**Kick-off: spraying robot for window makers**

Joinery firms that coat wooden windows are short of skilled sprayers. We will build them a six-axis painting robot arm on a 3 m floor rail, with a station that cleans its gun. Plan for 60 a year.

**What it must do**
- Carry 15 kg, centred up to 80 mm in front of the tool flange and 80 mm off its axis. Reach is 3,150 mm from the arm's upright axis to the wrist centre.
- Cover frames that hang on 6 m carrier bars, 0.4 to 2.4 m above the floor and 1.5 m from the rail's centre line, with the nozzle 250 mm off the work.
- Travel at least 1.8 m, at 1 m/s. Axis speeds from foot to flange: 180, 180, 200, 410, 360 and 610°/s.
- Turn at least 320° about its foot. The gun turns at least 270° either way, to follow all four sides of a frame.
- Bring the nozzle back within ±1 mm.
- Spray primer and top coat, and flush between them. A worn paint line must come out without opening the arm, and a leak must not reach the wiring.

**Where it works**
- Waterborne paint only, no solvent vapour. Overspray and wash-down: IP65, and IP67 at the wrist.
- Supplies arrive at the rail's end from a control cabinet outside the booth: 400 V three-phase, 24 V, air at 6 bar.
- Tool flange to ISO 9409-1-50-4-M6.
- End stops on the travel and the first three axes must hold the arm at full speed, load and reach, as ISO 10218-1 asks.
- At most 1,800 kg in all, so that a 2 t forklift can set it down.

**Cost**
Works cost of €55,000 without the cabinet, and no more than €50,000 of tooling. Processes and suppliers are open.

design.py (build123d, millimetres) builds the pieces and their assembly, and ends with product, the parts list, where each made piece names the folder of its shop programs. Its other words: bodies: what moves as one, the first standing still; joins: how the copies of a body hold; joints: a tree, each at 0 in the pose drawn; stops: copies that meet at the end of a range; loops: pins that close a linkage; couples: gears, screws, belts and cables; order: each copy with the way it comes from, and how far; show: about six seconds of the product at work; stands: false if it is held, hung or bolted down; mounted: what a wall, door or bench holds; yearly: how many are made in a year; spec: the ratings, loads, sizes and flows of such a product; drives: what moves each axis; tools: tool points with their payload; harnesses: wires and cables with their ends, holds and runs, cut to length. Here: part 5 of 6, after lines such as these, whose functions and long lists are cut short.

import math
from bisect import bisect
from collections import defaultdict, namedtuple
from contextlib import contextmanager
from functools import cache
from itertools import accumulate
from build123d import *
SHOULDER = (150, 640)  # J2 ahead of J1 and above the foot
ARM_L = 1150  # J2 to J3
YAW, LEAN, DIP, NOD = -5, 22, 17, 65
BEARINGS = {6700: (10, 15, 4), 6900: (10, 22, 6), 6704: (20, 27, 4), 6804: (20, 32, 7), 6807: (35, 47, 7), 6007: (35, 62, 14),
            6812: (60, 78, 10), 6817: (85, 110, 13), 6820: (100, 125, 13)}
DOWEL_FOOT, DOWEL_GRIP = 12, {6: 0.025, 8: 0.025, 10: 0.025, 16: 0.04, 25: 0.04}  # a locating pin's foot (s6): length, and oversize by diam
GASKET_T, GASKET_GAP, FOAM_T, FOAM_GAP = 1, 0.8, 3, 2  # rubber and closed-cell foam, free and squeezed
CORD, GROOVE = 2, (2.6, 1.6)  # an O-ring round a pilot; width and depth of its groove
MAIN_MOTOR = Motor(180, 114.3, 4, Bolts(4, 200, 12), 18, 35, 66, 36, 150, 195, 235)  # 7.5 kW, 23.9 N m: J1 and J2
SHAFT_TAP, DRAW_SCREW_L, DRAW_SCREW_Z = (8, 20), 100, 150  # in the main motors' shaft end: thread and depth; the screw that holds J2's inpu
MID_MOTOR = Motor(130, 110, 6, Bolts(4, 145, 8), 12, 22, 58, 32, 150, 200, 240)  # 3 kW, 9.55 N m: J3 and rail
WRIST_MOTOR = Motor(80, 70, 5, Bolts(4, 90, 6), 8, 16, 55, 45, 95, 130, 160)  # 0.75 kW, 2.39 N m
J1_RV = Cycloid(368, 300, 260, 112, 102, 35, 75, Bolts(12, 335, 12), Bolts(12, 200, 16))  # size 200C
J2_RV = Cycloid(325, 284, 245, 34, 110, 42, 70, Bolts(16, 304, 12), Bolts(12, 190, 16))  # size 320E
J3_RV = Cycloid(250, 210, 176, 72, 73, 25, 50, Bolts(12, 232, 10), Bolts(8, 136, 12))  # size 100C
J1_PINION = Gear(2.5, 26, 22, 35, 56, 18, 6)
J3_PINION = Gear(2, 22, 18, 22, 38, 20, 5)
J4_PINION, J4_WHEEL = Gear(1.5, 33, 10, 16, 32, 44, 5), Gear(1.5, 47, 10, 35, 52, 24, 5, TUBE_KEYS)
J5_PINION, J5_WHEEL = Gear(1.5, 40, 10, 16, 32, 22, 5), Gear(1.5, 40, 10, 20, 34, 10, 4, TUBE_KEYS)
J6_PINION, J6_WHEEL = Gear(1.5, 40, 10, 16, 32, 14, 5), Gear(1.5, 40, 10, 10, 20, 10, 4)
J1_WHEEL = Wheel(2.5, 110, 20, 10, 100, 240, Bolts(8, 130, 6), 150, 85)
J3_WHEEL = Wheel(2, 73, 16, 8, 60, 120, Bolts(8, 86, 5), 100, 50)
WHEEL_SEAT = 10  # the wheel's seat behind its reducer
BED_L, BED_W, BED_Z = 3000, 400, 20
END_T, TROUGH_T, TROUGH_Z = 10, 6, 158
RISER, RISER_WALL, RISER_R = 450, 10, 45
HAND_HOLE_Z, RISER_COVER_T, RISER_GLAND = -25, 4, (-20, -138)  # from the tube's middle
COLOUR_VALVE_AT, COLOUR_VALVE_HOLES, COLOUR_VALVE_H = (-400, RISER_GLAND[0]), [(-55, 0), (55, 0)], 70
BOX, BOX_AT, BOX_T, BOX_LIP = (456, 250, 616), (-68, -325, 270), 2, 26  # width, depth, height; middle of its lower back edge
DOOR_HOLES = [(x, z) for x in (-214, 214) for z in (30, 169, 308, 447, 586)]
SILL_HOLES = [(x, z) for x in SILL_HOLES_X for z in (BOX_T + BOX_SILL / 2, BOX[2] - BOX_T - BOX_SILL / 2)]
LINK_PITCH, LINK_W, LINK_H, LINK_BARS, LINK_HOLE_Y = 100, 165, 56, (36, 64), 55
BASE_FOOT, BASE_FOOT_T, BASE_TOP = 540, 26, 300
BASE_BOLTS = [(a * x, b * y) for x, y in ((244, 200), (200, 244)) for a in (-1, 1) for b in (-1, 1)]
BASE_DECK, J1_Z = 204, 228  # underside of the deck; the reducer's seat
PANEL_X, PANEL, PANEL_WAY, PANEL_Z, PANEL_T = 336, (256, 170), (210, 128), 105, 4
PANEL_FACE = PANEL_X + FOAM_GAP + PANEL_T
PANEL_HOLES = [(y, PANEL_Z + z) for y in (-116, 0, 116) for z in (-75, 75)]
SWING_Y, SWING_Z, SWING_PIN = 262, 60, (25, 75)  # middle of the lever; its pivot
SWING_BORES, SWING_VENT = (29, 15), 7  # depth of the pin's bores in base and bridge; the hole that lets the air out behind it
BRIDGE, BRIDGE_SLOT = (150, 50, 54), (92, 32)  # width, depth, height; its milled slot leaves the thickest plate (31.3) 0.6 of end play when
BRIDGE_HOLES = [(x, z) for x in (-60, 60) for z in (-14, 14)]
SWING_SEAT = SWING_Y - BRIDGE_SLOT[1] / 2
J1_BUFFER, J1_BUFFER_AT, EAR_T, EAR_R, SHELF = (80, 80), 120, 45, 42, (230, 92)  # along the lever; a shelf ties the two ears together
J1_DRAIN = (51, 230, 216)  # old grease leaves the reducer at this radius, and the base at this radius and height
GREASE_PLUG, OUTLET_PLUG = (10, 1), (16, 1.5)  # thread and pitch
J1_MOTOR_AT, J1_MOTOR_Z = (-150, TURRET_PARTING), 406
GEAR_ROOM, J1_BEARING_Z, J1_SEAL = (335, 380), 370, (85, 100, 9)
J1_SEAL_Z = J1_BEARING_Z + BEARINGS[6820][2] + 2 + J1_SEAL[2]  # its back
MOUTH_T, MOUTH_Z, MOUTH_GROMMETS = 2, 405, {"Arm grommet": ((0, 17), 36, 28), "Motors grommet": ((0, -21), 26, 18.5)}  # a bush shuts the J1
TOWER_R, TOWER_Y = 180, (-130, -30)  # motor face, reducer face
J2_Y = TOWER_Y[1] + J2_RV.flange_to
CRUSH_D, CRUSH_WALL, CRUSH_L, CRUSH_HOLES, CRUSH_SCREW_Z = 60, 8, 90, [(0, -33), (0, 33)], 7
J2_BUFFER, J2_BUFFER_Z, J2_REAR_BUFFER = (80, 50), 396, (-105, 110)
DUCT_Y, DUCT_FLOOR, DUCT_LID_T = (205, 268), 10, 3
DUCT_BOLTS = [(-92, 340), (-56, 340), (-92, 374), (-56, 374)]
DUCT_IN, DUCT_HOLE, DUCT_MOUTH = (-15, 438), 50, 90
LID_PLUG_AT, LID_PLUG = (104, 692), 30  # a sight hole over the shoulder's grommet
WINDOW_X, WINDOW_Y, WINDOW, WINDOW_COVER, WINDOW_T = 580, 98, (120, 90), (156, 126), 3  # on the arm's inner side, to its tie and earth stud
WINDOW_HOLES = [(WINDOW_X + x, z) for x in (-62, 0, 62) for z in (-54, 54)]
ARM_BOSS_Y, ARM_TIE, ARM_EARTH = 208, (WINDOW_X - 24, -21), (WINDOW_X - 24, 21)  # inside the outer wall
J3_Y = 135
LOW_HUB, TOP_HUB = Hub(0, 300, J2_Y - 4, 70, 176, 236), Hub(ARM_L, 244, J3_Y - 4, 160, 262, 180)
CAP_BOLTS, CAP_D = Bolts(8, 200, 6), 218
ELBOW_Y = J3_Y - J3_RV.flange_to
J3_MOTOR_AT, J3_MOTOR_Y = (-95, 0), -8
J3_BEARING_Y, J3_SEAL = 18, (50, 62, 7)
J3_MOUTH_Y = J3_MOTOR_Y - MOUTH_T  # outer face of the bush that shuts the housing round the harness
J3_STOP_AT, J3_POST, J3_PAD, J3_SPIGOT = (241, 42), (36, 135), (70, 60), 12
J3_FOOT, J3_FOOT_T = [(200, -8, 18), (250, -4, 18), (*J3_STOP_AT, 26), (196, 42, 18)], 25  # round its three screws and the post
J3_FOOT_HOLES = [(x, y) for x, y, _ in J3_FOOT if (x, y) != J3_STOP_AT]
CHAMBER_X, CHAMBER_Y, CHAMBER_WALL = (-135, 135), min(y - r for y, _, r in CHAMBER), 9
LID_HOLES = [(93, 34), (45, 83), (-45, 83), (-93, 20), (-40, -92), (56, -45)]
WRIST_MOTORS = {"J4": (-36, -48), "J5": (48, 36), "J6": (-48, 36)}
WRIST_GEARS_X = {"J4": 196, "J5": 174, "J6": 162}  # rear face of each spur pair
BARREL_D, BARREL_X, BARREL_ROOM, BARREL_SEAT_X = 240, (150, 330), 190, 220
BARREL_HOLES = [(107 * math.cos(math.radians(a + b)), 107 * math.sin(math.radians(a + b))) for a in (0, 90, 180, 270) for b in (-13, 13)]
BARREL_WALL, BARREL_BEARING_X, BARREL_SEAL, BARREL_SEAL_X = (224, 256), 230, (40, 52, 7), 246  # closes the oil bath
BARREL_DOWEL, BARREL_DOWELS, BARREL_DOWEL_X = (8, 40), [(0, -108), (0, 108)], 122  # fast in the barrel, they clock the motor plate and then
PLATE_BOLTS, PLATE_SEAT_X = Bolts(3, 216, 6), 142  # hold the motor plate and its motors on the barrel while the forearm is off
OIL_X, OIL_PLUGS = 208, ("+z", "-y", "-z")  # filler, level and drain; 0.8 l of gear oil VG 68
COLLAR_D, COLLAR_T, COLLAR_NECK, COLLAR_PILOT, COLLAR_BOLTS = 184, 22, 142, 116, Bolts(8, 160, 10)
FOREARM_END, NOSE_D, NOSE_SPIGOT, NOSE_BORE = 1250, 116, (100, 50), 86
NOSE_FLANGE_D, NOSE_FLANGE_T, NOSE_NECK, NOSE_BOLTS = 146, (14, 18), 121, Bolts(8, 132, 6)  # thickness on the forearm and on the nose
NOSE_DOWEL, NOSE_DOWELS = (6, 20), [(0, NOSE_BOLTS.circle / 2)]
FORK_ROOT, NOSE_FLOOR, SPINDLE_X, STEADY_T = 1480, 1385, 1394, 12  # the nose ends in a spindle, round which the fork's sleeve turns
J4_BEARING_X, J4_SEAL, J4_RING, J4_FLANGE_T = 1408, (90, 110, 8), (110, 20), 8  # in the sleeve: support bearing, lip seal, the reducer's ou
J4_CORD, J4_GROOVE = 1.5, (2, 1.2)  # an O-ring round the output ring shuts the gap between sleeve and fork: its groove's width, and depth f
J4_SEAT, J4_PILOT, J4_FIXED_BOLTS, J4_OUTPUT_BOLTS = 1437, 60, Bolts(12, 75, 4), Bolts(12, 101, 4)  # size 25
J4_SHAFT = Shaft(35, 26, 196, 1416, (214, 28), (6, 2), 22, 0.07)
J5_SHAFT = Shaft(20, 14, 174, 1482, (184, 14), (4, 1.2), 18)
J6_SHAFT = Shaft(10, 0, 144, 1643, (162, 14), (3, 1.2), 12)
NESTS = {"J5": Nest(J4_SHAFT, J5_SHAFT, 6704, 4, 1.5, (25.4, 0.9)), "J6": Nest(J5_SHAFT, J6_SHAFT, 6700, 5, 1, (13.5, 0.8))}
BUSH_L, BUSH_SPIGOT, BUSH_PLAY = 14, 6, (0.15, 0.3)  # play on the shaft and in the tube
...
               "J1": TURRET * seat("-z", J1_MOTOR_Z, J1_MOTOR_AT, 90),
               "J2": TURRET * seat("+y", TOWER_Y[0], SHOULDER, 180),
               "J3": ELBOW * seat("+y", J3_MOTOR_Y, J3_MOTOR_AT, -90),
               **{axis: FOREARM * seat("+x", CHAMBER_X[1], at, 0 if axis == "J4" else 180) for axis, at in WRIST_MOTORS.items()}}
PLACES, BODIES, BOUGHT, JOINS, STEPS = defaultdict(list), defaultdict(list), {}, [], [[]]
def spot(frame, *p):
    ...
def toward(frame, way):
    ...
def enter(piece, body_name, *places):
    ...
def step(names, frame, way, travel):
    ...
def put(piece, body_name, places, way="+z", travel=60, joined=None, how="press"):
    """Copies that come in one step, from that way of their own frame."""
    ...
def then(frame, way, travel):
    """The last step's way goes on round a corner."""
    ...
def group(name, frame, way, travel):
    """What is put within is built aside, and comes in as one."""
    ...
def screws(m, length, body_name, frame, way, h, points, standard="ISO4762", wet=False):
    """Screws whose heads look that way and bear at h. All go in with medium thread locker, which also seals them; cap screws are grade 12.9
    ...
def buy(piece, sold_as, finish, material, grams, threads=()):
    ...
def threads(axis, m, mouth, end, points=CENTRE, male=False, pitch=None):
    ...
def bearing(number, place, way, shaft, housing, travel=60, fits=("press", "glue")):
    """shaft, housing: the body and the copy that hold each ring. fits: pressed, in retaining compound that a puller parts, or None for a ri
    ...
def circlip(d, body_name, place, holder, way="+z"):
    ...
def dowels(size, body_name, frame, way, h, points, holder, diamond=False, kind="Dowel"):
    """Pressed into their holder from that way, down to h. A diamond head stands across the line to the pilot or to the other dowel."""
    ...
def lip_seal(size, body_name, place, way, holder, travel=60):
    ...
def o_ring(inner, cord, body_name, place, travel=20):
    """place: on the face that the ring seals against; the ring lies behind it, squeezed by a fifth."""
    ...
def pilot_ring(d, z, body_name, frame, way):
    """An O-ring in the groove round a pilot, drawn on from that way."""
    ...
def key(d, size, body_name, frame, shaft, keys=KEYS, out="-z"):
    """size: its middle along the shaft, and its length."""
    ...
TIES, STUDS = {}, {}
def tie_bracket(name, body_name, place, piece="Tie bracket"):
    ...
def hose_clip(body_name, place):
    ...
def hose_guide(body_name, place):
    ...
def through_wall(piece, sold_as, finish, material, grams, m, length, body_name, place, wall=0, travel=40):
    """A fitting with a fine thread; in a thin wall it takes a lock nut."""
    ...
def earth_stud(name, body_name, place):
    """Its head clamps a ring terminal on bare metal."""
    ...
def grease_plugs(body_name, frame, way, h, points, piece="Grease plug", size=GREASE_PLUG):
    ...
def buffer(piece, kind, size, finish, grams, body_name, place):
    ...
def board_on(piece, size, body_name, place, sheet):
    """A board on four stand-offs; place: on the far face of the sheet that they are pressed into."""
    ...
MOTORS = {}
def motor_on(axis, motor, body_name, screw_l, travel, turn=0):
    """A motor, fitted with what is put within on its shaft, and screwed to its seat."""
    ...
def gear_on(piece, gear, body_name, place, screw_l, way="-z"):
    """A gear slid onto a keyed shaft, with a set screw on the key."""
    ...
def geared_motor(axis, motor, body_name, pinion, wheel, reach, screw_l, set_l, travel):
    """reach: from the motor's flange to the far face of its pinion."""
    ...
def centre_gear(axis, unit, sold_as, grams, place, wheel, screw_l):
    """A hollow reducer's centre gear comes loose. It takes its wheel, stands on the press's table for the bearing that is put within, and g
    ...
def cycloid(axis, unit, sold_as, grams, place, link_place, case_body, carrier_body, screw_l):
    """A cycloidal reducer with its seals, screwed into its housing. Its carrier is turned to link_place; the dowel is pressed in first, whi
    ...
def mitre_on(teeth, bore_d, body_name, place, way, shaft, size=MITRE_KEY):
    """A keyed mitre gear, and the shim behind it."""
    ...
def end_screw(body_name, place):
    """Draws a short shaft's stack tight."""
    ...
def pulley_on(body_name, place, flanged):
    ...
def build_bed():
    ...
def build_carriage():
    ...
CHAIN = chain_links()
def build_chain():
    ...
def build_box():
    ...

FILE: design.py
def build_base_and_turret():
    with group("base and turret", FLOOR, "+z", 150):
        turret = put("Turret", "turret", TURRET)
        with group("J1 mouth", TURRET, "-z", 120):
            bush = put("J1 mouth bush", "turret", TURRET, joined=turret, how="glue")
            for piece, (at, hole, bundle) in MOUTH_GROMMETS.items():
                put(buy(piece, f"sealing grommet IP67 for a {hole} mm hole and a {bundle:.0f} mm cable", "grey rubber", "rubber EPDM", hole // 8), "turret", TURRET * Pos(*at, MOUTH_Z), travel=20, joined=bush)
        lip_seal(J1_SEAL, "turret", TURRET * seat("-z", J1_SEAL_Z), "+z", turret, 110)
        sold_as, place = "hollow cycloidal reducer, size 200C, 34.86:1", TURRET * Pos(0, 0, J1_Z)
        with centre_gear("J1", J1_RV, sold_as, 2500, place, J1_WHEEL, 16):
            bearing(6820, TURRET * Pos(0, 0, J1_BEARING_Z), "+z", ("J1 input", "J1 centre gear-1"), ("turret", turret[0]))
        cycloid("J1", J1_RV, sold_as, (19500, 26000, 2000), place, BASE * Pos(0, 0, J1_Z), "turret", "carriage", 55)
        with group("base", FLOOR, "-z", 200):
            base = put("Base", "carriage", BASE)
            put("J1 cable tube", "carriage", BASE * Pos(0, 0, BASE_DECK), "+z", 110, base, "glue")
            for ear in EARS:
                buffer("Base buffer", "solid", J1_BUFFER, "black rubber", 620, "carriage", BASE * ear)
                then(BASE, "+y", 80)
            bridge = BASE * Pos(0, SWING_SEAT, SWING_Z)
            put(buy("Stop pin", "hardened and ground parallel pin {}x{}, s6".format(*SWING_PIN), "steel", "steel", 287), "carriage", bridge * seat("+y", -SWING_BORES[0]), joined=base)
            put("Stop lever", "stop lever", BASE * SWING, "+y")
            put("Stop bridge", "carriage", bridge, "+y")
            screws(12, 70, "carriage", bridge, "+y", BRIDGE[1], BRIDGE_HOLES)
            grease_plugs("carriage", BASE, "-y", -J1_DRAIN[1], [(0, J1_DRAIN[2])], "Outlet plug", OUTLET_PLUG)
            earth_stud("base", "carriage", BASE * Pos(*BASE_EARTH, BASE_DECK))
        screws(16, 50, "carriage", BASE, "-z", BASE_DECK, ring(J1_RV.output_bolts))
    for at in BASE_BOLTS:
        screws(16, 45, "carriage", BASE, "+z", BASE_FOOT_T - 2, [at])
    grease_plugs("turret", TURRET, "+z", J2_BUFFER_Z, J1_PLUGS)
    grease_plugs("turret", TURRET, "-y", TOWER_Y[0] + 4, J2_PLUGS)
    for name, at, turn in zip(("deck", "motors"), DECK_TIES, (-90, 90)):
        tie_bracket(name, "turret", TURRET * seat("+z", J2_BUFFER_Z, at, turn))
    geared_motor("J1", MAIN_MOTOR, "turret", J1_PINION, J1_WHEEL, J1_MOTOR_Z - J1_Z - J1_RV.length - WHEEL_SEAT + 1, 30, 8, 500)
    for place in J2_SEATS:
        buffer("Shoulder buffer", "solid", J2_BUFFER, "white rubber", 430, "turret", TURRET * place)
    for place in CRUSH_SEATS:
        put("Crush tube", "turret", TURRET * place)
        screws(6, 16, "turret", TURRET * place, "+z", CRUSH_SCREW_Z, CRUSH_HOLES)
        then(TURRET * place, "+z", CRUSH_D)


def build_upper_arm():
    sold_as = "cycloidal reducer, size 320E, 153:1"
    cycloid("J2", J2_RV, sold_as, (12000, 27000, 2000), TURRET * seat("-y", J2_Y, SHOULDER), ARM * seat("-y", J2_Y), "turret", "upper arm", 50)
    with motor_on("J2", MAIN_MOTOR, "turret", 30, 200) as shaft:
        put(buy("J2 input gear", sold_as, "steel", "steel", 1050), "J2 rotor", shaft, "+z", 60)
        screws(SHAFT_TAP[0], DRAW_SCREW_L, "J2 rotor", shaft, "+z", DRAW_SCREW_Z, CENTRE)
    with group("upper arm", ARM, "+y", 200):
        arm = put("Upper arm", "upper arm", ARM)
        tie_bracket("arm", "upper arm", ARM * seat("-y", ARM_BOSS_Y, ARM_TIE))
        then(ARM, "-y", 160)
        earth_stud("arm", "upper arm", ARM * seat("-y", ARM_BOSS_Y, ARM_EARTH))
        then(ARM, "-y", 160)
        tube = put("J3 cable tube", "upper arm", ARM * seat("-y", TOP_HUB.floor, (ARM_L, 0)), "+z", 140, arm, "glue")
        bush = buy("J3 mouth bush", f"cable protection bush for {J3_WHEEL.tube} mm tube", "white plastic", "PA6", 12)
        put(bush, "upper arm", ARM * seat("+y", TOP_HUB.floor, (ARM_L, 0)), travel=20, joined=tube)
    screws(16, 55, "upper arm", ARM, "+y", LOW_HUB.floor, ring(J2_RV.output_bolts))
    with group("cable guide", TURRET, "+y", 80):
        put("Cable guide", "turret", TURRET)
        for piece, hole, at in (("Grommet", DUCT_HOLE, DUCT_IN), ("Shoulder grommet", DUCT_MOUTH, SHOULDER)):
            put(buy(piece, f"open grommet for a {hole} mm hole", "grey rubber", "rubber EPDM", hole // 4), "turret", TURRET * seat("+y", DUCT_Y[0], at), "-z", 30)
    screws(10, 25, "turret", TURRET, "+y", DUCT_Y[0] + DUCT_FLOOR, DUCT_BOLTS)
    tie_bracket("guide", "turret", TURRET * seat("+y", DUCT_Y[0] + DUCT_FLOOR, DUCT_TIE, -DUCT_ANGLE))


def build_elbow():
    with group("elbow", ELBOW, "-y", 200):
        housing = put("Elbow housing", "forearm", ELBOW)
        lip_seal(J3_SEAL, "forearm", ELBOW * seat("+y", J3_BEARING_Y - 2 - J3_SEAL[2]), "+z", housing, 120)
        mouth = ELBOW * seat("-y", J3_MOUTH_Y)
        with group("elbow mouth", ELBOW, "-y", 40):
            bush = put("Elbow mouth bush", "forearm", mouth, joined=housing, how="glue")
            put("Arm grommet", "forearm", mouth, travel=20, joined=bush)
        sold_as, place = "hollow cycloidal reducer, size 100C, 36.75:1", ELBOW * seat("-y", J3_Y)
        with centre_gear("J3", J3_RV, sold_as, 900, place, J3_WHEEL, 16):
            bearing(6812, ELBOW * seat("+y", J3_BEARING_Y), "-z", ("J3 input", "J3 centre gear-1"), ("forearm", housing[0]))
        cycloid("J3", J3_RV, sold_as, (6500, 9500, 1000), place, ARM * seat("-y", J3_Y, (ARM_L, 0)), "forearm", "upper arm", 40)
        geared_motor("J3", MID_MOTOR, "forearm", J3_PINION, J3_WHEEL, J3_Y - J3_RV.length - WHEEL_SEAT + 1 - J3_MOTOR_Y, 30, 5, 200)
        grease_plugs("forearm", ELBOW, "-y", J3_MOTOR_Y, J3_PLUGS)
        tie_bracket("elbow", "forearm", ELBOW * seat("-y", J3_MOTOR_Y, turn=-90), "Harness hanger")
        through_wall("Elbow gland", "cable gland M32x1.5 with a seal for eighteen wires and three cables", "nickel", "brass", 96, 32, 9, "forearm", ELBOW * seat("-y", CHAMBER_Y, ELBOW_GLAND))
        place = ELBOW * seat("+y", ELBOW_Y, J3_STOP_AT)
        with group("J3 stop", ELBOW, "+y", 40):
            foot = put("Stop foot", "forearm", ELBOW * Pos(0, ELBOW_Y, 0))
            post = put("Stop post", "forearm", place, joined=foot, how="weld")
        screws(12, 50, "forearm", ELBOW, "+y", ELBOW_Y + J3_FOOT_T, J3_FOOT_HOLES)
        put(buy("Stop pad", "urethane tube 70x36, 60 long", "white plastic", "TPU", 205), "forearm", place * Pos(0, 0, J3_POST[1] - J3_PAD[1]), joined=post, how="glue")
    screws(12, 45, "upper arm", ARM, "+y", TOP_HUB.floor, ring(J3_RV.output_bolts, (ARM_L, 0)))


def cartridge(name, body_name, frame, teeth, turn, piece="Cross shaft", flanged=True):
    """A short shaft in its bearings, with its mitre gear; a cross shaft has a pulley, and the stub a cap."""
    turning, capped = frame * Rot(0, 0, turn), piece == "J6 stub"
    with group(name, frame, "+z", 70):
        shaft = put(piece, body_name, turning)
        mitre_on(teeth, 10, body_name, turning, "+z", shaft)
        with group(f"{name} bearings", frame, "+z", 60):
            holder, = put("Bearing cartridge", "fork", frame)
            pilot_ring(*CARTRIDGE_RING, "fork", frame, "-z")
            lip_seal(CARTRIDGE_SEAL, "fork", frame * seat("-z", SPACER_Z[0] + 1 + CARTRIDGE_SEAL[2]), "+z", [holder], 20)
            bearing(6900, frame * Pos(0, 0, CARTRIDGE_Y[0]), "-z", (body_name, shaft[0]), ("fork", holder), 20)
            put("Spacer sleeve", body_name, frame * Pos(0, 0, SPACER_Z[0]))
            bearing(6900, frame * Pos(0, 0, SPACER_Z[1]), "+z", (body_name, shaft[0]), ("fork", holder), 20)
        if capped:
            end_screw(body_name, turning * Pos(0, 0, CARTRIDGE_Y[1]))
            o_ring(CARTRIDGE_BOSS, CORD, "fork", frame * Pos(0, 0, CHEEK_Y + 4 + GROOVE[1]))
            put("Cartridge cap", "fork", frame)
        else:
            key(10, PULLEY_KEY, body_name, turning, shaft, out="+z")
            pulley_on(body_name, turning, flanged)
    if capped:
        then(FORK, "+z", 120)
    screws(4, 16 if capped else 12, "fork", frame, "+z", CHEEK_Y + (7 if capped else 4), ring(CARTRIDGE_BOLTS))


def quill():
    """The J5 driving mitre in its own bearings."""
    with group("J5 quill", SHAFTS, "-z", 100):
        shaft = put("J5 quill", "J5 input", SHAFTS)
        lip_seal(MOUTH_SEALS["J6"], "J5 input", SHAFTS * Pos(0, 0, TIP_SEAL_X), "+z", shaft, 10)
        with group("quill bearings", SHAFTS, "+z", 90):
            case, = put("Quill case", "fork", SHAFTS)
            pilot_ring(*QUILL_RING, "fork", SHAFTS, "+z")
            lip_seal(QUILL_SEAL, "fork", SHAFTS * Pos(0, 0, QUILL_SEAL_X), "+z", [case], 20)
            for z, way in ((QUILL_X, "-z"), (QUILL_FRONT - BEARINGS[6804][2], "+z")):
                bearing(6804, SHAFTS * Pos(0, 0, z), way, ("J5 input", shaft[0]), ("fork", case), 20)
        mitre_on(28, J5_SHAFT.d, "J5 input", SHAFTS * seat("-z", QUILL_APEX), "-z", shaft, (QUILL_APEX - QUILL_KEY[0], QUILL_KEY[1]))
        circlip(J5_SHAFT.d, "J5 input", SHAFTS * Pos(0, 0, QUILL_APEX - MITRE_TOE[28]), shaft)
    screws(QUILL_BOLTS.m, 10, "fork", SHAFTS, "-z", QUILL_X, ring(QUILL_BOLTS))


def strain_wave(axis, sold_as, grams, places, bodies, holes):
    names = []
    for part, g, place, body_name, tapped in zip(("circular spline", "flexspline", "wave generator"), grams, places, bodies, holes):
        names += enter(buy(f"{axis} {part}", sold_as, "steel", "steel", g, tapped), body_name, place)
    return names


def build_wrist():
    fork = put("Wrist fork", "fork", FORK)
    quill()
    cartridge("J6 stub cartridge", "J6 input", FORK * seat("+x", J6_CROSS_X), 20, 0, "J6 stub")
    with group("tilt body", TILT, "+x", 160):
        tilt = put("Tilt body", "tilt body", TILT)
        lip_seal(J5_SEAL, "tilt body", TILT * seat("+y", J5_FACE + 3), "+z", tilt, 20)
    unit = FORK * seat("+y", J5_FACE)
    step(strain_wave("J5", "strain wave reducer, size 20, 80:1, with crossed roller bearing", (650, 200, 130), [unit, TILT * seat("+y", J5_FACE), unit], ("fork", "tilt body", "J5 generator"),
                     ((), threads("z", 5, 0, 11, ring(J5_OUTPUT_BOLTS)), threads("z", 4, J5_INPUT[2], J5_INPUT[2] - 10))), unit, "+z", 40)
    screws(5, 16, "fork", FORK, "+y", CHEEK_Y + 7, ring(J5_CASE_BOLTS))
    screws(5, 16, "tilt body", TILT, "-y", J5_FACE - 8, ring(J5_OUTPUT_BOLTS))
    then(TILT, "-y", 100)
    bearing(6807, TILT * seat("+y", -TRUNNION_Y), "-z", ("fork", "Bearing cartridge-2"), ("tilt body", tilt[0]), 40)
    lip_seal(TRUNNION_SEAL, "tilt body", TILT * seat("-y", -TRUNNION_Y), "+z", tilt, 40)
    unit = TILT * seat("-x", J6_FACE)
    with group("J6 reducer", TILT, "+x", 110):
        step(strain_wave("J6", "strain wave reducer, size 17, 50:1, with crossed roller bearing", (480, 200, 130), [unit] * 3, ("tilt body", "flange", "J6 generator"),
                         ((), threads("z", 4, 0, 11, ring(J6_OUTPUT_BOLTS)), threads("z", 4, J6_INPUT[2], J6_INPUT[2] - 10))), unit, "-z", 10)
        mitre_on(20, 10, "J6 generator", TILT * seat("+x"), "-z", ["J6 wave generator-1"])
        end_screw("J6 generator", TILT * seat("-x", MITRE_TOE[20]))
    screws(4, 16, "tilt body", TILT, "+x", J6_SEAT + 8, ring(J6_CASE_BOLTS))
    lip_seal(J6_SEAL, "tilt body", TILT * seat("-x", TILT_X[1]), "-z", tilt, 20)
    with group("tool flange", TOOL, "+z", 30):
        flange = put("Tool flange", "flange", TOOL)
        BOUGHT["Dowel pin"] = {"bought": "ISO2338 6x16"}
        put("Dowel pin", "flange", TOOL * Pos(*ISO_DOWEL, -8), travel=20, joined=flange)
    screws(4, 16, "flange", TOOL, "+z", -10, ring(J6_OUTPUT_BOLTS))
    cartridge("J6 idler cartridge", "J6 idler", FORK * seat("-y"), 20, 9 - NOD, flanged=False)
    for way, side in (("+z", 1), ("-z", -1)):
        grease_plugs("tilt body", TILT, way, side * (TILT_D / 2 - 1), CENTRE)
    step(strain_wave("J4", "hollow strain wave reducer, size 25, 50:1, sealed and greased for life, with crossed roller bearing and splined hub", (750, 700, 600), [SHAFTS] * 3, ("forearm", "fork", "J4 input"),
                     (threads("z", 4, J4_SEAT, J4_SEAT + 10, ring(J4_FIXED_BOLTS)), (), ())), SHAFTS, "-z", 20)
    BOUGHT["J4 O ring"] = {"bought": f"O-ring {J4_RING[0]}x{J4_CORD} FKM", "material": "rubber FKM", "finish": "black rubber"}
    put("J4 O ring", "fork", SHAFTS * Pos(0, 0, FORK_ROOT - J4_GROOVE[1] / 2), "-z", 100)
    sleeve = put("J4 sleeve", "fork", SHAFTS, "-z", 100)
    screws(4, 40, "fork", SHAFTS, "-z", FORK_ROOT - J4_RING[1] - J4_FLANGE_T, ring(J4_OUTPUT_BOLTS))
    bearing(6817, SHAFTS * Pos(0, 0, J4_BEARING_X), "-z", ("forearm", "Forearm nose-1"), ("fork", sleeve[0]), fits=("glue", "glue"))
    lip_seal(J4_SEAL, "fork", SHAFTS * Pos(0, 0, SPINDLE_X + 2), "-z", sleeve)
    with group("nose", FOREARM, "-x", 100):
        nose = put("Forearm nose", "forearm", FOREARM)
        put("Seal race", "forearm", SHAFTS, joined=nose, how="glue")
    screws(4, 60, "forearm", SHAFTS, "-z", NOSE_FLOOR, ring(J4_FIXED_BOLTS))
    cartridge("J5 cartridge", "J5 cross shaft", FORK * seat("+y", 0, (J5_CROSS_X, 0)), 28, 180 / 28)
    cartridge("J6 cartridge", "J6 cross shaft", FORK * seat("-y", 0, (J6_CROSS_X, 0)), 20, 9)
    key(10, PULLEY_KEY, "J5 generator", FORK * seat("+y"), ["J5 wave generator-1"], out="+z")
    pulley_on("J5 generator", FORK * seat("+y"), False)
    for axis, way, up in (("J5", "+y", -1), ("J6", "-y", 1)):
        side, (length, roller_y) = FORK * seat(way), BELTS[axis]
        belt = buy(f"{axis} belt", f"toothed belt HTD {length}-5M-9", "black rubber", "rubber CR", 18)
        STEPS[-1].append({"put": enter(belt, "fork", side * seat("+z" if up > 0 else "-z", PULLEY_Y)), "in_place": "wound"})  # slack: round the flanged pulley, then onto the plain one
        arm = side * Pos(ROLLER_X, up * roller_y, CHEEK_Y)
        with group(f"{axis} tensioner", FORK, "+z", 60):
            put("Tension arm", "fork", arm)
            put(buy("Tension roller", "belt idler 35x10 with sealed ball bearing and M6 stud", "steel", "steel", 65, threads("z", 6, 0, -7, male=True)), "fork", arm * Pos(0, 0, TENSION[2]))
        screws(5, 16, "fork", side, "+z", CHEEK_Y + TENSION[2], [(x, up * y) for x, y in TENSION_HOLES])
        put("Belt gasket", "fork", side * Pos(0, 0, CHEEK_Y))
        put("Wrist cover", "fork", side * Pos(0, 0, CHEEK_Y))
        screws(5, 30, "fork", side, "+z", CHEEK_Y + 21, WRIST_COVER_HOLES)
    for way, x, z in FORK_PLUGS:
        grease_plugs("fork", FORK, way, z, [(x, 0)])
    put("Hatch gasket", "fork", FORK * Pos(0, 0, HATCH_Z))
    put("Fork hatch", "fork", FORK * Pos(0, 0, HATCH_Z + GASKET_GAP))
    screws(4, 10, "fork", FORK, "+z", HATCH_Z + GASKET_GAP + HATCH_T, HATCH_HOLES, "ISO7380")


def line_tube(outer, axis):
    """A bearing is bonded in a hollow shaft's front end; the string of spacers and bushes goes in from the rear."""
    nest, body_name, tube = NESTS[axis], f"{outer} input", f"{outer} shaft-1"
    (rear, front), (groove, cord) = shoulders(nest.tube), steady_ring(nest)
    BOUGHT[f"{axis} steady O ring"] = {"bought": f"O-ring {math.floor(groove)}x{cord} FKM", "material": "rubber FKM", "finish": "black rubber"}
    bearing(nest.bearing, SHAFTS * Pos(0, 0, front), "+z", (f"{axis} input", f"{axis} shaft-1"), (body_name, tube), 20, (None, "glue"))
    with group(f"{axis} steadies", SHAFTS, "-z", front - rear + 20):
        first, *places = (SHAFTS * Pos(0, 0, rear + 1 + k * (spacer_length(nest) + BUSH_L)) for k in range(nest.bushes + 1))
        spacer = put(f"{axis} spacer", body_name, first)
        for place in places:
            bush = put(f"{axis} steady", body_name, place * Pos(0, 0, -BUSH_L), "+z", 20, spacer, "crimp")
            put(f"{axis} steady O ring", body_name, place * Pos(0, 0, -BUSH_L / 2), "+z", 20, [*bush, tube])
            spacer = put(f"{axis} spacer", body_name, place, "+z", 20, bush, "crimp")


def rear_bearing(outer, axis):
    nest = NESTS[axis]
    place = SHAFTS * Pos(0, 0, shoulders(nest.tube)[0] - BEARINGS[nest.bearing][2])
    bearing(nest.bearing, place, "-z", (f"{axis} input", f"{axis} shaft-1"), (f"{outer} input", f"{outer} shaft-1"), 50, (None, "glue"))


def snap_ring(z, body_name, shaft):
    BOUGHT["Snap ring"] = {"bought": "snap ring without lugs for a 20 mm shaft, 1.2 thick", "material": "spring steel", "finish": "blackened steel", "flexible": True}
    put("Snap ring", body_name, SHAFTS * Pos(0, 0, z), "-z", 50, shaft, "snap")


def flange_screws(bolts, length, way, x):
    """They come in from the side, between the forearm's two flanges."""
    for k in range(0, bolts.count, 2):
        screws(bolts.m, length, "forearm", FOREARM, way, x, ring(bolts)[k:k + 2])
        then(FOREARM * Rot(360 * (k + 1) / bolts.count, 0, 0), "+y", 120)

def build_forearm():
    stages = (("J4", J4_SHAFT, J4_WHEEL, J4_PINION), ("J5", J5_SHAFT, J5_WHEEL, J5_PINION), ("J6", J6_SHAFT, J6_WHEEL, J6_PINION))
    with group("forearm", FOREARM, "+x", 300):
        barrel = put("Gear barrel", "forearm", FOREARM)
        lip_seal(BARREL_SEAL, "forearm", SHAFTS * seat("-z", BARREL_SEAL_X + BARREL_SEAL[2]), "+z", barrel, 110)
        bearing(6007, SHAFTS * Pos(0, 0, BARREL_BEARING_X), "-z", ("J4 input", "J4 shaft-1"), ("forearm", barrel[0]), 100)
        circlip(BEARINGS[6007][1], "forearm", SHAFTS * seat("-z", BARREL_BEARING_X), barrel)
        with group("J4 shaft", SHAFTS, "+z", 150):
            tube, = put("J4 shaft", "J4 input", SHAFTS)
            bearing(6807, SHAFTS * Pos(0, 0, MID_BEARING_X), "-z", ("J4 input", tube), ("forearm", "Shaft steady-1"), 490, ("press", None))
            race = buy("Seal ring", "hardened inner ring IR {}x{}x{}".format(*SEAL_RING), "steel", "steel", 39)
            put(race, "J4 input", SHAFTS * Pos(0, 0, BARREL_BEARING_X + BEARINGS[6007][2]), "-z", 70, [tube])
            bearing(6807, SHAFTS * Pos(0, 0, STEADY_BEARING_X), "+z", ("J4 input", tube), ("forearm", "Shaft steady-2"), 240, ("press", None))
            line_tube("J4", "J5")
        for (axis, shaft, wheel, _), outer in zip(stages, (None, "J4", "J5")):
            x, own = WRIST_GEARS_X[axis], f"{axis} input"
            if axis == "J5":
                with group("J5 shaft", SHAFTS, "-z", 1520):
                    inner = put("J5 shaft", own, SHAFTS)
                    line_tube("J5", "J6")
                    rear_bearing("J5", "J6")
                    snap_ring(SNAP_RINGS_X[1], own, inner)
                    rear_bearing("J4", "J5")
                    snap_ring(SNAP_RINGS_X[0], own, inner)
            if axis == "J6":
                put("J6 shaft", own, SHAFTS, "-z", 1520)
            if outer:
                lip_seal(MOUTH_SEALS[axis], f"{outer} input", SHAFTS * seat("-z", WRIST_GEARS_X[outer] + 1 + MOUTH_SEALS[axis][2]), "+z", [f"{outer} shaft-1"], 70)
            key(shaft.d, shaft.key, own, SHAFTS, [f"{axis} shaft-1"], wheel.keys)
            place, way = (SHAFTS * seat("-z", x + wheel.width), "+z") if axis == "J6" else (SHAFTS * Pos(0, 0, x), "-z")
            gear_on(f"{axis} wheel", wheel, own, place, wheel.screw, way)
            then(place, "+x", 20)
            then(SHAFTS, "-z", 100)
        o_ring(COLLAR_PILOT, CORD, "forearm", FOREARM * seat("+x", BARREL_X[1]))
        with group("forearm tube", FOREARM, "+x", 1340):
            arm = put("Forearm", "forearm", FOREARM)
            put("Shaft steady", "forearm", SHAFTS * Pos(0, 0, MID_STEADY_X), "-z", 370, arm, "glue")
        flange_screws(COLLAR_BOLTS, 40, "+x", BARREL_X[1] + COLLAR_T)
        put("Shaft steady", "forearm", SHAFTS * Pos(0, 0, STEADY_X), "+z", 470, arm, "glue")
        for x, r in HOSE_GUIDES:
            hose_guide("forearm", FOREARM * seat("-y", -r, (x, 0)))
        for way in OIL_PLUGS:
            grease_plugs("forearm", FOREARM * seat(way, 0, (OIL_X, 0)), "+z", BARREL_D / 2 - 1, CENTRE)
        o_ring(BARREL_ROOM, CORD, "forearm", FOREARM * seat("-x", BARREL_X[0]))
        dowels(BARREL_DOWEL, "forearm", FOREARM, "-x", BARREL_DOWEL_X + BARREL_DOWEL[1], BARREL_DOWELS[:1], barrel)
        dowels(BARREL_DOWEL, "forearm", FOREARM, "-x", BARREL_DOWEL_X + BARREL_DOWEL[1], BARREL_DOWELS[1:], barrel, diamond=True, kind="Diamond dowel")
        with group("motor plate", FOREARM, "-x", 40):
            plate = put("Motor plate", "forearm", FOREARM)
            bearing(6900, SHAFTS * Pos(0, 0, J6_SHAFT.start), "+z", ("J6 input", "J6 shaft-1"), ("forearm", plate[0]), 20, ("glue", "glue"))
            circlip(BEARINGS[6900][1], "forearm", SHAFTS * Pos(0, 0, BARREL_X[0]), plate)
        screws(PLATE_BOLTS.m, 20, "forearm", FOREARM, "-x", PLATE_SEAT_X, ring(PLATE_BOLTS))
        for axis, _, wheel, pinion in stages:
            geared_motor(axis, WRIST_MOTOR, "forearm", pinion, wheel, WRIST_GEARS_X[axis] + pinion.width - CHAMBER_X[1], 20, 6, 90)
    for k in range(0, len(BARREL_HOLES), 2):  # the motor plate lies in flange sealant, as does the J5 reducer on the fork's cheek
        screws(8, 100, "forearm", FOREARM, "+x", BARREL_SEAT_X, BARREL_HOLES[k:k + 2])
        then(FOREARM, "+x", 80)
        then(FOREARM * Rot(45 * k, 0, 0), "+y" if k < 6 else "-z", 200)
    o_ring(NOSE_SPIGOT[0], CORD, "forearm", FOREARM * seat("+x", FOREARM_END), 420)
    dowels(NOSE_DOWEL, "forearm", FOREARM, "+x", FOREARM_END - DOWEL_FOOT, NOSE_DOWELS, arm)
    with group("wrist", FOREARM, "+x", 460):  # the spigot guides it 28; then the splines find their hubs in turn, as each axis is moved by hand
        build_wrist()
    flange_screws(NOSE_BOLTS, 30, "-x", FOREARM_END - NOSE_FLANGE_T[0])


def build_gun_head():
    put("Gun stem", "flange", TOOL, travel=20)
    screws(6, 20, "flange", TOOL, "+z", 12, ring(ISO_BOLTS), wet=True)
    with group("manifold", HEAD_FRAME, "+z", 60):
        put("Gun manifold", "flange", HEAD_FRAME)
        for (x, _), d in zip(AIR_WAYS, HOSES.values()):
            through_wall(f"Hose fitting {d}", f"push-in swivel fitting M10 for {d} mm hose", "nickel", "brass", 14, 10, 8, "flange", HEAD_FRAME * seat("-z", 0, (x, AIR_PORT_Y)))
        hose_clip("flange", HEAD_FRAME * seat("-z", 0, HEAD_CLIP))
    screws(8, 80, "flange", HEAD_FRAME, "+z", MANIFOLD[1] - 12, STEM_HOLES, wet=True)
    gun, front = "automatic air spray gun, manifold type", HEAD_FRAME * Pos(0, MANIFOLD_Y[1], 0)
    BOUGHT["Port O ring"] = {"bought": "O-ring {}x{} FKM".format(*PORT_SEAL), "material": "rubber FKM", "finish": "black rubber"}
    put("Port O ring", "flange", [front * seat("+y", PORT_RECESS[1] / 2, at) for at in ((0, GUN_Z), *AIR_WAYS)])
    put("Port O ring", "flange", [HEAD_FRAME * Pos(*at, MANIFOLD[1] + PORT_RECESS[1] / 2) for at in STRAINER_PORTS])
    step(enter(buy("Spray gun", gun, "stainless steel", "stainless steel", 1100), "flange", front)
         + enter(buy("Air cap", gun, "black anodised aluminium", "aluminium", 90), "flange", front * seat("+y", 112, (0, GUN_Z))), HEAD_FRAME, "+y", 20)
    screws(5, 20, "flange", front, "+y", 10, GUN_HOLES, wet=True)
    back = HEAD_FRAME * seat("-y", MANIFOLD_Y[0], (0, GUN_Z))
    put("Port O ring", "flange", back * Pos(0, 0, PORT_RECESS[1] / 2))
    put(buy("Paint regulator", "paint pressure regulator 0 to 6 bar, manifold type with swivel inlet, set by hand, stainless where wetted", "black anodised aluminium", "aluminium", 600), "flange", back, travel=20)
    screws(REGULATOR_BOLTS.m, 60, "flange", back, "+z", 50, ring(REGULATOR_BOLTS), wet=True)
    put(buy("Paint strainer", "paint strainer, 100 mesh, manifold type, acetal", "white plastic", "acetal (POM)", 380), "flange", HEAD_FRAME * Pos(0, 0, MANIFOLD[1]), travel=20)
    screws(6, 60, "flange", HEAD_FRAME, "+z", MANIFOLD[1] + 48, STRAINER_HOLES, wet=True)


def build_cleaner():
    with group("cleaner weldment", CLEANER, "+z", 100):
        base = put("Cleaner base", "bed", CLEANER)
        hood = put("Cleaner hood", "bed", CLEANER, joined=base, how="weld")
        put("Cleaner chute", "bed", CLEANER, "+y", 340, hood, "weld")
        put("Cleaner back", "bed", CLEANER * Pos(0, (CLEANER_W - CLEANER_T) / 2, 0), "+y", 60, base + hood, "weld")
        put("Cleaner side", "bed", CLEANER * Pos(0, (CLEANER_T - CLEANER_W) / 2, 0), "-y", 60, base + hood, "weld")
    put(buy("Ring brush", "ring brush 180 with inward bristles", "black plastic", "PA6", 220, threads("z", 5, 0, 12, ring(BRUSH_BOLTS))), "bed", CLEANER * seat("-z", CLEANER_H - CLEANER_T, BRUSH_AT), travel=300)
    then(CLEANER, "-x", 360)
    screws(5, 12, "bed", CLEANER, "+z", CLEANER_H, ring(BRUSH_BOLTS, BRUSH_AT), "ISO7380", wet=True)
    jet = "solenoid spray valve for water, 24 V 3 W, with lance and cone nozzle"
    through_wall("Wash jet", jet, "stainless steel", "stainless steel", 380, 14, 12, "bed", CLEANER * seat("+y", CLEANER_W / 2, WASH_AT, 180), CLEANER_T, 220)
    then(CLEANER, "-z", 220)
    then(CLEANER, "-x", 260)
    put(buy("Setting ball", f"ball knob {BALL_D} with neck and M6 bush", "black plastic", "PA6", 25, threads("z", 6, 0, 12)), "bed", CLEANER * Pos(*BALL_AT, CLEANER_H))
    screws(6, 10, "bed", CLEANER, "-z", CLEANER_H - CLEANER_T, [BALL_AT], "ISO7380", wet=True)
    then(CLEANER, "-z", 260)
    then(CLEANER, "-x", 360)
    put(buy("Waste pail", "pail 25 l, HDPE", "white plastic", "HDPE", 1000), "bed", CLEANER * Pos(*BRUSH_AT, CLEANER_BASE[2]), "-x", 420, base, "rests")
    put("Cleaner wall", "bed", CLEANER, "-x", 120)
    screw = buy("Thumb screw", "knurled thumb screw DIN 464 M5x6 A2", "stainless steel", "stainless steel", 15, threads("z", 5, 0, -6, male=True))
    put(screw, "bed", [CLEANER * Pos(*at, CLEANER_BASE[2] + CLEANER_T) for at in WALL_SCREWS], travel=20)


def build_covers():
    hand_hole = PLACES["Riser tube"][0] * seat("+y", RISER / 2, (0, HAND_HOLE_Z))
    put("Riser gasket", "carriage", hand_hole)
    put("Riser cover", "carriage", hand_hole * Pos(0, 0, FOAM_GAP))
    screws(6, 16, "carriage", hand_hole, "+z", FOAM_GAP + RISER_COVER_T, ring(CAP_BOLTS), "ISO7380")
    put("Panel gasket", "carriage", BASE * Pos(PANEL_X, 0, 0), "+x")
    with group("connector panel", BASE, "+x", 190):
        inside, face = BASE * Pos(PANEL_X + FOAM_GAP, 0, 0), PANEL_FACE
        panel = put("Connector panel", "carriage", inside, "+x")
        tray = put("Board tray", "carriage", inside * Pos(0, 0, TRAY_Z), "-x", 20, panel, "weld")
        board_on("Battery board", BATTERY_BOARD, "carriage", inside * Pos(*BATTERY_BOARD_AT, TRAY_Z), tray)
        bar = inside * Pos(*EARTH_BAR_AT, TRAY_Z + TRAY[2])
        put(buy("Earth bar", "earth bar with ten screw terminals to 6 mm2", "brass", "brass", 85), "carriage", bar)
        screws(4, 16, "carriage", bar, "+z", EARTH_BAR[2], EARTH_BAR_HOLES)
        power = "heavy-duty bulkhead socket size 16B, modular: 9 poles 690 V 40 A, 6 poles 16 A and a leading earth contact on its frame"
        sockets = put(buy("Power socket", power, "grey paint", "aluminium", 290), "carriage", BASE * seat("+x", face, SOCKETS[0]))
        sockets = sockets + put(buy("Panel socket", "heavy-duty bulkhead socket size 10B, 18 poles and a leading earth contact on its housing, 500 V 16 A", "grey paint", "aluminium", 190), "carriage", [BASE * seat("+x", face, at) for at in SOCKETS[1:]])
        screws(4, 10, "carriage", BASE, "+x", face + 4, SOCKET_HOLES, "ISO7380")
        for at, d in zip(UNIONS, HOSES.values()):
            through_wall(f"Bulkhead union {d}", f"push-in bulkhead union for {d} mm hose", "stainless steel", "stainless steel", 4 * d, d + 6, 18, "carriage", BASE * seat("+x", face, at), PANEL_T)
    screws(6, 12, "carriage", BASE, "+x", PANEL_FACE, PANEL_HOLES, "ISO7380")
    buy("Power hood", "heavy-duty hood size 16B, high, with side entry and gland M32 for 18 to 25 mm, 9 poles 40 A and 6 poles 16 A", "grey paint", "aluminium", 420)
    buy("Cable hood", "heavy-duty hood size 10B with side entry, 18 poles", "grey paint", "aluminium", 210)
    for hood, at, held_by in zip(("Power hood", "Cable hood", "Cable hood"), SOCKETS, sockets):
        put(hood, "carriage", BASE * seat("+x", face + SOCKET_H, at), travel=30, joined=[held_by], how="snap")  # locked by a lever
    put("Guide lid", "turret", TURRET * Pos(0, DUCT_Y[1], 0), "+y")
    screws(5, 12, "turret", TURRET, "+y", DUCT_Y[1] + DUCT_LID_T, DUCT_LID_HOLES, "ISO7380")
    put(buy("Lid plug", "blind grommet for a 30 mm hole", "grey rubber", "rubber EPDM", 6), "turret", TURRET * seat("+y", DUCT_Y[1], LID_PLUG_AT), travel=20)
    put("Arm gasket", "upper arm", ARM * Pos(0, WINDOW_Y, 0), "-y")
    put("Arm cover", "upper arm", ARM * Pos(0, WINDOW_Y - GASKET_GAP, 0), "-y")
    screws(5, 12, "upper arm", ARM, "-y", WINDOW_Y - GASKET_GAP - WINDOW_T, WINDOW_HOLES, "ISO7380")
    cap = ARM * seat("+y", TOP_HUB.outer, (ARM_L, 0))
    put("Elbow cap", "upper arm", cap)  # in flange sealant
    screws(6, 16, "upper arm", cap, "+z", 5, ring(CAP_BOLTS), "ISO7380")
    rear = FOREARM * Pos(CHAMBER_X[0] - GASKET_GAP, 0, 0)
    put("Cover gasket", "forearm", rear, "-x")
    put("Motor cover", "forearm", rear, "-x")
    screws(5, 16, "forearm", rear, "-x", -8, LID_HOLES)
    door = BOX_FRAME * seat("-y", -BOX[1])
    put("Door gasket", "carriage", door)
    put("Box door", "carriage", door * Pos(0, 0, FOAM_GAP))
    screws(5, 10, "carriage", door, "+z", FOAM_GAP + BOX_T, DOOR_HOLES + SILL_HOLES, "ISO7380")


for build in (build_bed, build_carriage, build_chain, build_base_and_turret, build_upper_arm, build_elbow, build_forearm, build_gun_head, build_box, build_covers, build_cleaner):
    build()


def copies(piece, shape):
    return [place * shape for place in PLACES[piece]]


# ================================================================ Wiring
# All supplies come from the controller cabinet outside the booth, whose two-channel stop circuit shuts the valves, takes the torque off and sets the brakes.
#   400 V three-phase, 15 kVA: a servo driver with its own breaker for each motor. J1 and J2 15 A, J3 7 A (peaks 26, 40 and 18) through the 40 A poles of socket X1; J4 to J6 2.5 A through X2; rail 7 A on a cable of its own.
#   24 V, 6 A, brake supply: 0.9 A for each large brake and 0.4 A for each of the wrist, beside the motor's wires and insulated like them for 600 V.
#   24 V, 1 A, encoder supply: through X3 to the battery board, which makes 5.08 V of it (4.94 V at the furthest encoder) and adds 3.6 V to keep their turns.
#   5 V from its driver: the rail's encoder, on 0.5 mm2 (4.88 V after 15 m). Each encoder cable's screen has a pole of its own; the board joins the arm's, and a wire takes them to the earth bar.
#   24 V, 1 A, control: the valve board in the box, which switches five solenoids and the lamp, and feeds the overtravel sensor and the atomising regulator; the cleaner's wash jet on a cable of its own.
#   Earth: by the leading contacts of X1 and X2 to their housings and the earth bar on the panel, and from there to each motor and the upper arm; a wire of its own to the bed, the base and the box.
#   Air, 400 l/min at 6 bar: through the chain to the box. The pistons of gun and colour valve get the full 6 bar, the air cap 2 to 3 from a regulator of its own.
#   50 l/min purge the base and riser, which gaskets and the J1 mouth bush shut: they stand at 3 mbar, and air and any water leave by the drain valve in the floor.
#   Primer, top coat and flush water, 0.3 l/min at 6 bar: through the chain to the colour valve, in the open on the carriage; the line is rinsed through the gun into the cleaner.
#   From the valve to the gun the paint hose lies loose in an unbroken guard hose, which leads a leak outside, and from which it draws out to be renewed.
# The ties are closed with J1 to J3 at mid-range. J1 twists 700 mm of harness along its axis; J2 and J3 each twist over 800, from a tie in the middle of the upper arm.
# Nothing grips the gun's hoses between the elbow and the gun head. They slide and turn in the forearm's two guides, so that J4 and J6 twist their whole length, and the wrist draws the slack that it winds up.
PHASE_AMPS = {"Rail": 7, "J1": 15, "J2": 15, "J3": 7, "J4": 2.5, "J5": 2.5, "J6": 2.5}
MOTOR_OF = {"Rail": MID_MOTOR, "J1": MAIN_MOTOR, "J2": MAIN_MOTOR, "J3": MID_MOTOR, **dict.fromkeys(WRIST_MOTORS, WRIST_MOTOR)}
COLOURS = "white brown green yellow grey pink blue red black violet grey-pink red-blue white-green brown-green".split()  # DIN 47100
BATTERY, VALVES = "Battery board-1", "Valve board-1"


def encoder_nets(axis):
    return ["+5V", "0V", f"{axis}_A", f"{axis}_B", "BAT", "SCREEN"]


def power_lines(axis):
    """Net, colour, current and section of the six wires of a motor."""
    amps = PHASE_AMPS[axis]
    mm2, brake = {15: 4, 7: 1.5, 2.5: 0.75}[amps], 0.9 if amps > 3 else 0.4
    return [*((f"{axis}_{phase}", colour, amps, mm2) for phase, colour in zip("UVW", ("brown", "black", "grey"))), ("PE", "green-yellow", 0, mm2),
            (f"{axis}_BRAKE", "red", brake, 0.5), ("BRAKE_0V", "blue", brake, 0.5)]


def cable(kind, start, finish, nets, amps=0.1):
    return {"kind": kind, "from": start, "to": finish, "cores": [[net, str(k + 1), str(k + 1), *(("screen", 0) if net == "SCREEN" else (COLOURS[k], amps))] for k, net in enumerate(nets)]}


def power_cable(kind, finish, axes):
    lines = sorted((line for axis in axes for line in power_lines(axis) if line[0] != "PE" or axis == "Rail"), key=lambda line: "BRAKE" in line[0])
    cores = [[net, str(k + 1), str(k + 1), colour, amps] for k, (net, colour, amps, _) in enumerate(lines)]
    return {"kind": kind, "from": f"{finish} supply", "to": finish, "cores": cores + [["PE", "PE", "PE", "green-yellow", 0]] * (axes != ["Rail"])}


def motor_wires(k, axis):
    """Five from poles of a socket, and the earth from the bar."""
    poles = [f"X{k // 3 + 1}.{first + count * (k % 3) + n}" for first, count in ((1, 3), (10, 2)) for n in range(count)]
    starts = [*poles[:3], f"earth bar.{k + 3}", *poles[3:]]
    return [[net, start, f"{axis} power.{n + 1}", f"{mm2} mm2 flex 600 V {colour}", amps] for n, (start, (net, colour, amps, mm2)) in enumerate(zip(starts, power_lines(axis)))]


def hose(start, finish, d=8):
    return {"kind": f"{'PTFE' if finish in FLUIDS else 'PU'} hose {d}x{d - 2}", "d": d, "from": start, "to": finish}


def end_on(copy, by, frame, at, out, **ways):
    return {"on": copy, "by": by, "at": spot(frame, *at), "out": toward(frame, out), **{word: toward(frame, way) for word, way in ways.items()}}


def fitting_end(piece, number, z):
    return end_on(f"{piece}-{number}", "fitting", PLACES[piece][number - 1], (0, 0, z), "+z" if z > 0 else "-z")


def threaded(end):
    """An end that gets its plug or fitting after it has been drawn through."""
    return {**end, "fitted_in_place": True}


def ring_end(name):
    copy, place = STUDS[name]
    return threaded(end_on(copy, "ring M6", place, (0, 0, 0), "+x", row="+z"))


def motor_ends(axis, **ways):
    motor = MOTOR_OF[axis]
    plugs, out, ways = (("Mini-Fit 2x3", "Micro-Fit 2x3"), "-z", {"row": "+y"}) if motor is WRIST_MOTOR else (("M23 6", "M12 8"), "+x", ways)
    return {f"{axis} {use}": end_on(copy, by, MOTOR_FRAME[axis], mouth, out, **ways) for use, copy, by, mouth in zip(("power", "encoder"), MOTORS[axis][2:], plugs, motor_sockets(motor))}


def tie_on(copy, frame, at, along):
    return {"tie": copy, "at": spot(frame, *at), "along": toward(frame, along)}


def tied(bundles):
    """Holds on the tie brackets and hangers, for bundles of these diameters."""
    return {name: tie_on(*TIES[name], *(((TIE_X, 0, TIE_H + d / 2), "+x") if "bracket" in TIES[name][0] else ((HANGER_R - d / 2, 0, HANGER_H), "+z"))) for name, d in bundles.items()}


def sleeved(*via, colour="black"):
    return {"via": list(via), "cover": f"{colour} sleeve"}


SOCKET_FRAMES = [BASE * seat("+x", PANEL_FACE, at) for at in SOCKETS]
SOCKET_COPIES, HOOD_COPIES = ["Power socket-1", "Panel socket-1", "Panel socket-2"], ["Power hood-1", "Cable hood-1", "Cable hood-2"]
POLES = [{"PE": (-3.2 * pitch, 0), **{str(n + 1): (pitch * (n // 3 - 2), 9 * (n % 3 - 1)) for n in range(15)}} for pitch in (12, 9)]  # of X1 and X2: a row of phases for each motor, then the brakes
VALVE_FRAME, FILTER_FRAME, REGULATOR_FRAME, COLOUR_FRAME = (PLACES[piece][0] for piece in ("Valve block", "Filter regulator", "Air regulator", "Colour valve"))
GUN_AIR = dict(list(HOSES.items())[:2])
UNION_OF = dict(zip(HOSES, (("Bulkhead union 8", 1), ("Bulkhead union 6", 1), ("Bulkhead union 6", 2))))
EARTHED = ["bed", "base", "box"]
REAR_EYE, FRONT_EYE = ([spot(guide, x, *EYE_AT) for x in (-EYE_W, EYE_W)] for guide in PLACES["Hose guide"])
ARM_HARNESS = {
    "name": "Arm", "after": "Paint strainer-1",
    "ends": {
        **{f"X{k + 1}": {**end_on(SOCKET_COPIES[k], "spring", SOCKET_FRAMES[k], (0, 0, -14), "-z"), "pins": {pole: spot(SOCKET_FRAMES[k], *at, -14) for pole, at in poles.items()}} for k, poles in enumerate(POLES)},
        "earth bar": {**end_on("Earth bar-1", "screw", PLACES["Earth bar"][0], (*EARTH_TERMINALS[5], EARTH_BAR[2]), "+z", row="+y"), "pitch": 9},
        **{f"{axis} bus": {"board": BATTERY, "ref": axis, "keyed": "label"} for axis in ARM_AXES},
        **{f"{use} union": fitting_end(*UNION_OF[use], -18) for use in GUN_AIR},
        "arm earth": ring_end("arm"),
        "colour valve": threaded(end_on("Colour valve-1", "fitting", COLOUR_FRAME, (45, 0, OUTLET_Z), "+x")),
        **{name: threaded(end) for axis, ways in zip(ARM_AXES, ({"exit": "-y"}, {"exit": "-y"}, {"exit": "+y"}, {}, {}, {})) for name, end in motor_ends(axis, **ways).items()},
        **{use: fitting_end(f"Hose fitting {d}", 1, 16) for use, d in GUN_AIR.items()},
        "paint": end_on("Paint regulator-1", "fitting", PLACES["Paint regulator"][0], (-36, 0, 12), "-x")},
    "holds": {
        "fan": {"at": spot(BASE, 110, 90, -130), "along": [0, 0, 1]},  # a service loop hangs into the riser, so that the panel draws out with its board
        "riser": {"by": "Riser gland-1", "at": spot(PLACES["Riser gland"][0], 0, 0, 18), "along": [1, 0, 0]},
        **tied({"base": 34, "motors": 19, "deck": 28, "guide": 28, "arm": 28, "elbow": 28}),
        "gland": {"by": "Elbow gland-1", "at": spot(PLACES["Elbow gland"][0], 0, 0, 18), "along": toward(ELBOW, "+y")},
        "head": {"by": "Hose clip-1", "at": spot(PLACES["Hose clip"][0], 0, *CLIP_AT), "along": toward(HEAD_FRAME, "+x")}},
    "runs": [
        *(sleeved(f"X{k + 1}", 525 - 30 * k, spot(BASE, 150, y, 125), "fan") for k, (y, _) in enumerate(SOCKETS[:2])), sleeved("earth bar", 450, spot(BASE, 150, 40, 120), "fan"),
        *([f"{axis} bus", length, spot(BASE, 130 + 10 * (k % 2), 20 - 20 * (k // 2), 108), "fan"] for k, (axis, length) in enumerate(zip(ARM_AXES, (355, 360, 325, 370, 310, 360)))),
        *([f"{use} union", 390 + 35 * k, spot(BASE, 160, 85, 65 + 30 * k), "fan"] for k, use in enumerate(GUN_AIR)),
        sleeved("fan", 390, spot(DECK, -55, -45, 20), "base"), ["colour valve", 116, "riser", 300, spot(DECK, -60, -5, 20), "base"],
        sleeved("base", 865, spot(TURRET, 0, -15, 220), spot(PLACES["Motors grommet"][0], 0, 0, 0), "motors"),
        sleeved("motors", 245, "J1 power"), ["motors", 270, "J1 encoder"], sleeved("motors", 300, "J2 power"), ["motors", 350, "J2 encoder"],
        sleeved("base", 995, spot(TURRET, 0, 5, 220), spot(PLACES["Arm grommet"][0], 0, 0, 0), "deck"),
        sleeved("deck", 230, spot(TURRET, point("y", DUCT_Y[0], DUCT_IN)), "guide"),
        sleeved("guide", 820, *(spot(ARM, *p) for p in ((0, DUCT_Y[0], 0), (80, 125, 0), (290, 126, -8))), "arm"), ["arm", 130, spot(ARM, WINDOW_X + 55, ARM_BOSS_Y - 25, 0), "arm earth"],
        sleeved("arm", 845, *(spot(ARM, ARM_L + x, y, 0) for x, y in ((-300, 215), (-130, 229), (-50, 204), (-6, TOP_HUB.floor), (7, 100), (0, J3_MOUTH_Y))), "elbow"),
        sleeved("elbow", 200, "J3 power", colour="grey"), sleeved("elbow", 205, "J3 encoder", colour="grey"),
        sleeved("elbow", 335, spot(ELBOW, 0, -175, 110), "gland", colour="grey"),
        *(sleeved("gland", length, f"{axis} {use}") for axis, lengths in zip(WRIST_MOTORS, ((150, 155), (220, 205), (130, 105))) for use, length in zip(("power", "encoder"), lengths)),
        sleeved("elbow", WRIST_RUN, spot(ELBOW, 170, -160, 110), *REAR_EYE, spot(FOREARM, 745, -260, -20), *FRONT_EYE,
                spot(FORK, -330, -260, 30), spot(FORK, -60, -220, 0), spot(HEAD_FRAME, 150, 50, -40), "head", colour="white"),
        *(["head", length, use] for use, length in zip((*GUN_AIR, "paint"), (180, 140, 180)))],
    "wires": [*(["PE", f"X{k + 1}.PE", f"earth bar.{k + 1}", "4 mm2 flex 600 V green-yellow", 0] for k in range(2)), *(wire for k, axis in enumerate(ARM_AXES) for wire in motor_wires(k, axis)),
              ["PE", "earth bar.9", "arm earth.1", "2.5 mm2 flex 600 V green-yellow", 0]],
    "cables": [*(cable("5x0.14 screened robot cable", f"{axis} bus", f"{axis} encoder", encoder_nets(axis)) for axis in ARM_AXES), *(hose(f"{use} union", use, d) for use, d in GUN_AIR.items()),
               {"kind": f"PU hose {GUARD_HOSE}x{GUARD_HOSE - 2} as a guard round PTFE hose 8x6", "d": GUARD_HOSE, "from": "colour valve", "to": "paint"}],
}
FEEDS = [*FLUIDS, "Rail power", "X2", "X1", "air", "control", "X3", "Rail encoder", "earth"]
RAIL_HARNESS = {
    "name": "Rail", "after": "Cable hood-2",
    "ends": {
        **{f"{name} supply": {"by": "open", "at": [BED_L / 2 + 20, 17 * (k - 5), TROUGH_Z + 45], "out": [-1, 0, 0]} for k, name in enumerate(FEEDS)},
        **{f"X{k + 1}": {**end_on(SOCKET_COPIES[k], f"heavy-duty {poles}", frame, hood_gland(SOCKET_SIZES[k]), "-x"), "drawn": HOOD_COPIES[k], "fitted_in_place": True, "amps": amps, "keyed": "coding pins"}
           for k, (frame, poles, amps) in enumerate(zip(PLACES["Power hood"] + PLACES["Cable hood"], (16, 18, 18), (40, 16, 16)))},
        **{name: {**end, "exit": way} for (name, end), way in zip(motor_ends("Rail").items(), ([1, 0, 0], [1, 0, -1]))},
        "control": threaded({"board": VALVES, "ref": "J1"}), "limit": threaded({"board": VALVES, "ref": "J2"}),
        "sensor": threaded(end_on("Limit sensor-1", "screw", PLACES["Limit sensor"][0], (-20, 0, 6), "-x", row="+y")),
        "air": threaded(end_on("Filter regulator-1", "fitting", FILTER_FRAME, (-25, 0, 40), "-x")),
        **{use: end_on("Colour valve-1", "fitting", COLOUR_FRAME, (x, 0, COLOUR_VALVE_H), "+z") for use, x in FLUID_PORTS.items()},
        **{f"{use} pilot": end_on("Colour valve-1", "fitting", COLOUR_FRAME, (x, -50, OUTLET_Z), "-y") for use, x in FLUID_PORTS.items()},
        **{f"{use} valve": threaded(end_on("Valve block-1", "fitting", VALVE_FRAME, (-35, *port), "-x")) for use, port in VALVE_PORTS.items() if use != "atomising air"},
        "atomising air valve": threaded(end_on("Air regulator-1", "fitting", REGULATOR_FRAME, (-25, 0, 40), "-x")),
        **{f"{use} union": threaded(fitting_end(*union, 16)) for use, union in UNION_OF.items()},
        **{f"{name} earth": ring_end(name) for name in EARTHED}},

    "holds": {
        **tied({"trough 1": 44, "trough 2": 44, "trough 3": 44, "drive": 14, "wing": 3.5}),
        "fixed end": tie_on("Chain link-1", CHAIN[0], (LINK_BARS[1], 0, -3), "+x"), "moving end": tie_on(f"Chain link-{len(CHAIN)}", CHAIN[-1], (LINK_BARS[0], 0, 3), "-x"),
        **{name: {"by": f"{piece}-1", "at": spot(PLACES[piece][0], 0, 0, 18), "along": [0, -1, 0]} for name, piece in (("gland", "Box gland"), ("hose gland", "Hose gland"))}},
    "runs": [
        *([f"{name} supply", 356 + (k - 5) ** 2 // 2, "trough 1"] for k, name in enumerate(FEEDS)),
        {"via": ["trough 1", 552, "trough 2", 552, "trough 3", 622, "fixed end"], "cover": "ties"},
        {"via": ["fixed end", LINK_PITCH * (len(CHAIN) - 1) + LINK_BARS[0] - LINK_BARS[1], "moving end"], "chain": True},
        *(["moving end", length, name] for name, length in (("X1", 345), ("X2", 368), ("X3", 368))),
        ["trough 1", 185, "bed earth"], ["moving end", 550, [-440, 125, 800], "base earth"], ["gland", 220, "box earth"],
        ["moving end", 453, [-440, -70, 510], "drive"], ["drive", 315, "Rail power"], ["drive", 368, "Rail encoder"],
        sleeved("moving end", 610, [-330, -80, 630], "gland"), ["moving end", 615, [-330, -80, 570], "hose gland"],
        *(["moving end", 345 + 30 * k, use] for k, use in enumerate(FLUIDS)), *(["hose gland", 350 - 18 * k, f"{use} pilot"] for k, use in enumerate(FLUIDS)),
        ["sensor", 310, [-310, 205, 350], [-295, 205, 410], [-275, 150, 415], "wing", 440, "gland"],
        *(sleeved("hose gland", 460 + 35 * k, [-400, -140, 730], f"{use} union") for k, use in enumerate(HOSES)),
        ["gland", 285, "control"], ["gland", 315, "limit"], ["hose gland", 280, "air"], *(["hose gland", 245, f"{use} valve"] for use in VALVE_PORTS)],
    "wires": [["PE", f"earth supply.{k + 1}", f"{name} earth.1", "6 mm2 flex green-yellow"] for k, name in enumerate(EARTHED)],
    "cables": [
        power_cable("16x4 screened chain cable", "X1", ARM_AXES[:3]), power_cable("16x0.75 screened chain cable", "X2", ARM_AXES[3:]), power_cable("6x1.5 screened chain cable", "Rail power", ["Rail"]),
        cable("14x0.75 screened chain cable", "X3 supply", "X3", ENCODER_BUS, 0.2), cable("5x0.5 screened chain cable", "Rail encoder supply", "Rail encoder", encoder_nets("Rail")),
        cable("9x0.5 chain cable", "control supply", "control", CONTROL_NETS, 0.9), cable("3x0.14 cable", "limit", "sensor", SENSOR_NETS),
        hose("air supply", "air"), *(hose(f"{use} valve", f"{use} union", d) for use, d in HOSES.items()),
        *(hose(f"{use} supply", use) for use in FLUIDS), *(hose(f"{use} valve", f"{use} pilot", 4) for use in FLUIDS)],
}


def link(name, after, ends, length, nets, size):
    """A short lead between two ends, pin to pin."""
    return {"name": name, "after": after, "ends": dict(zip("ab", ends)), "runs": [{"via": ["a", length, "b"], "cover": "twisted"}],
            "wires": [[net, f"a.{k + 1}", f"b.{k + 1}", f"{size} {COLOURS[k]}", 0.6] for k, net in enumerate(nets)]}
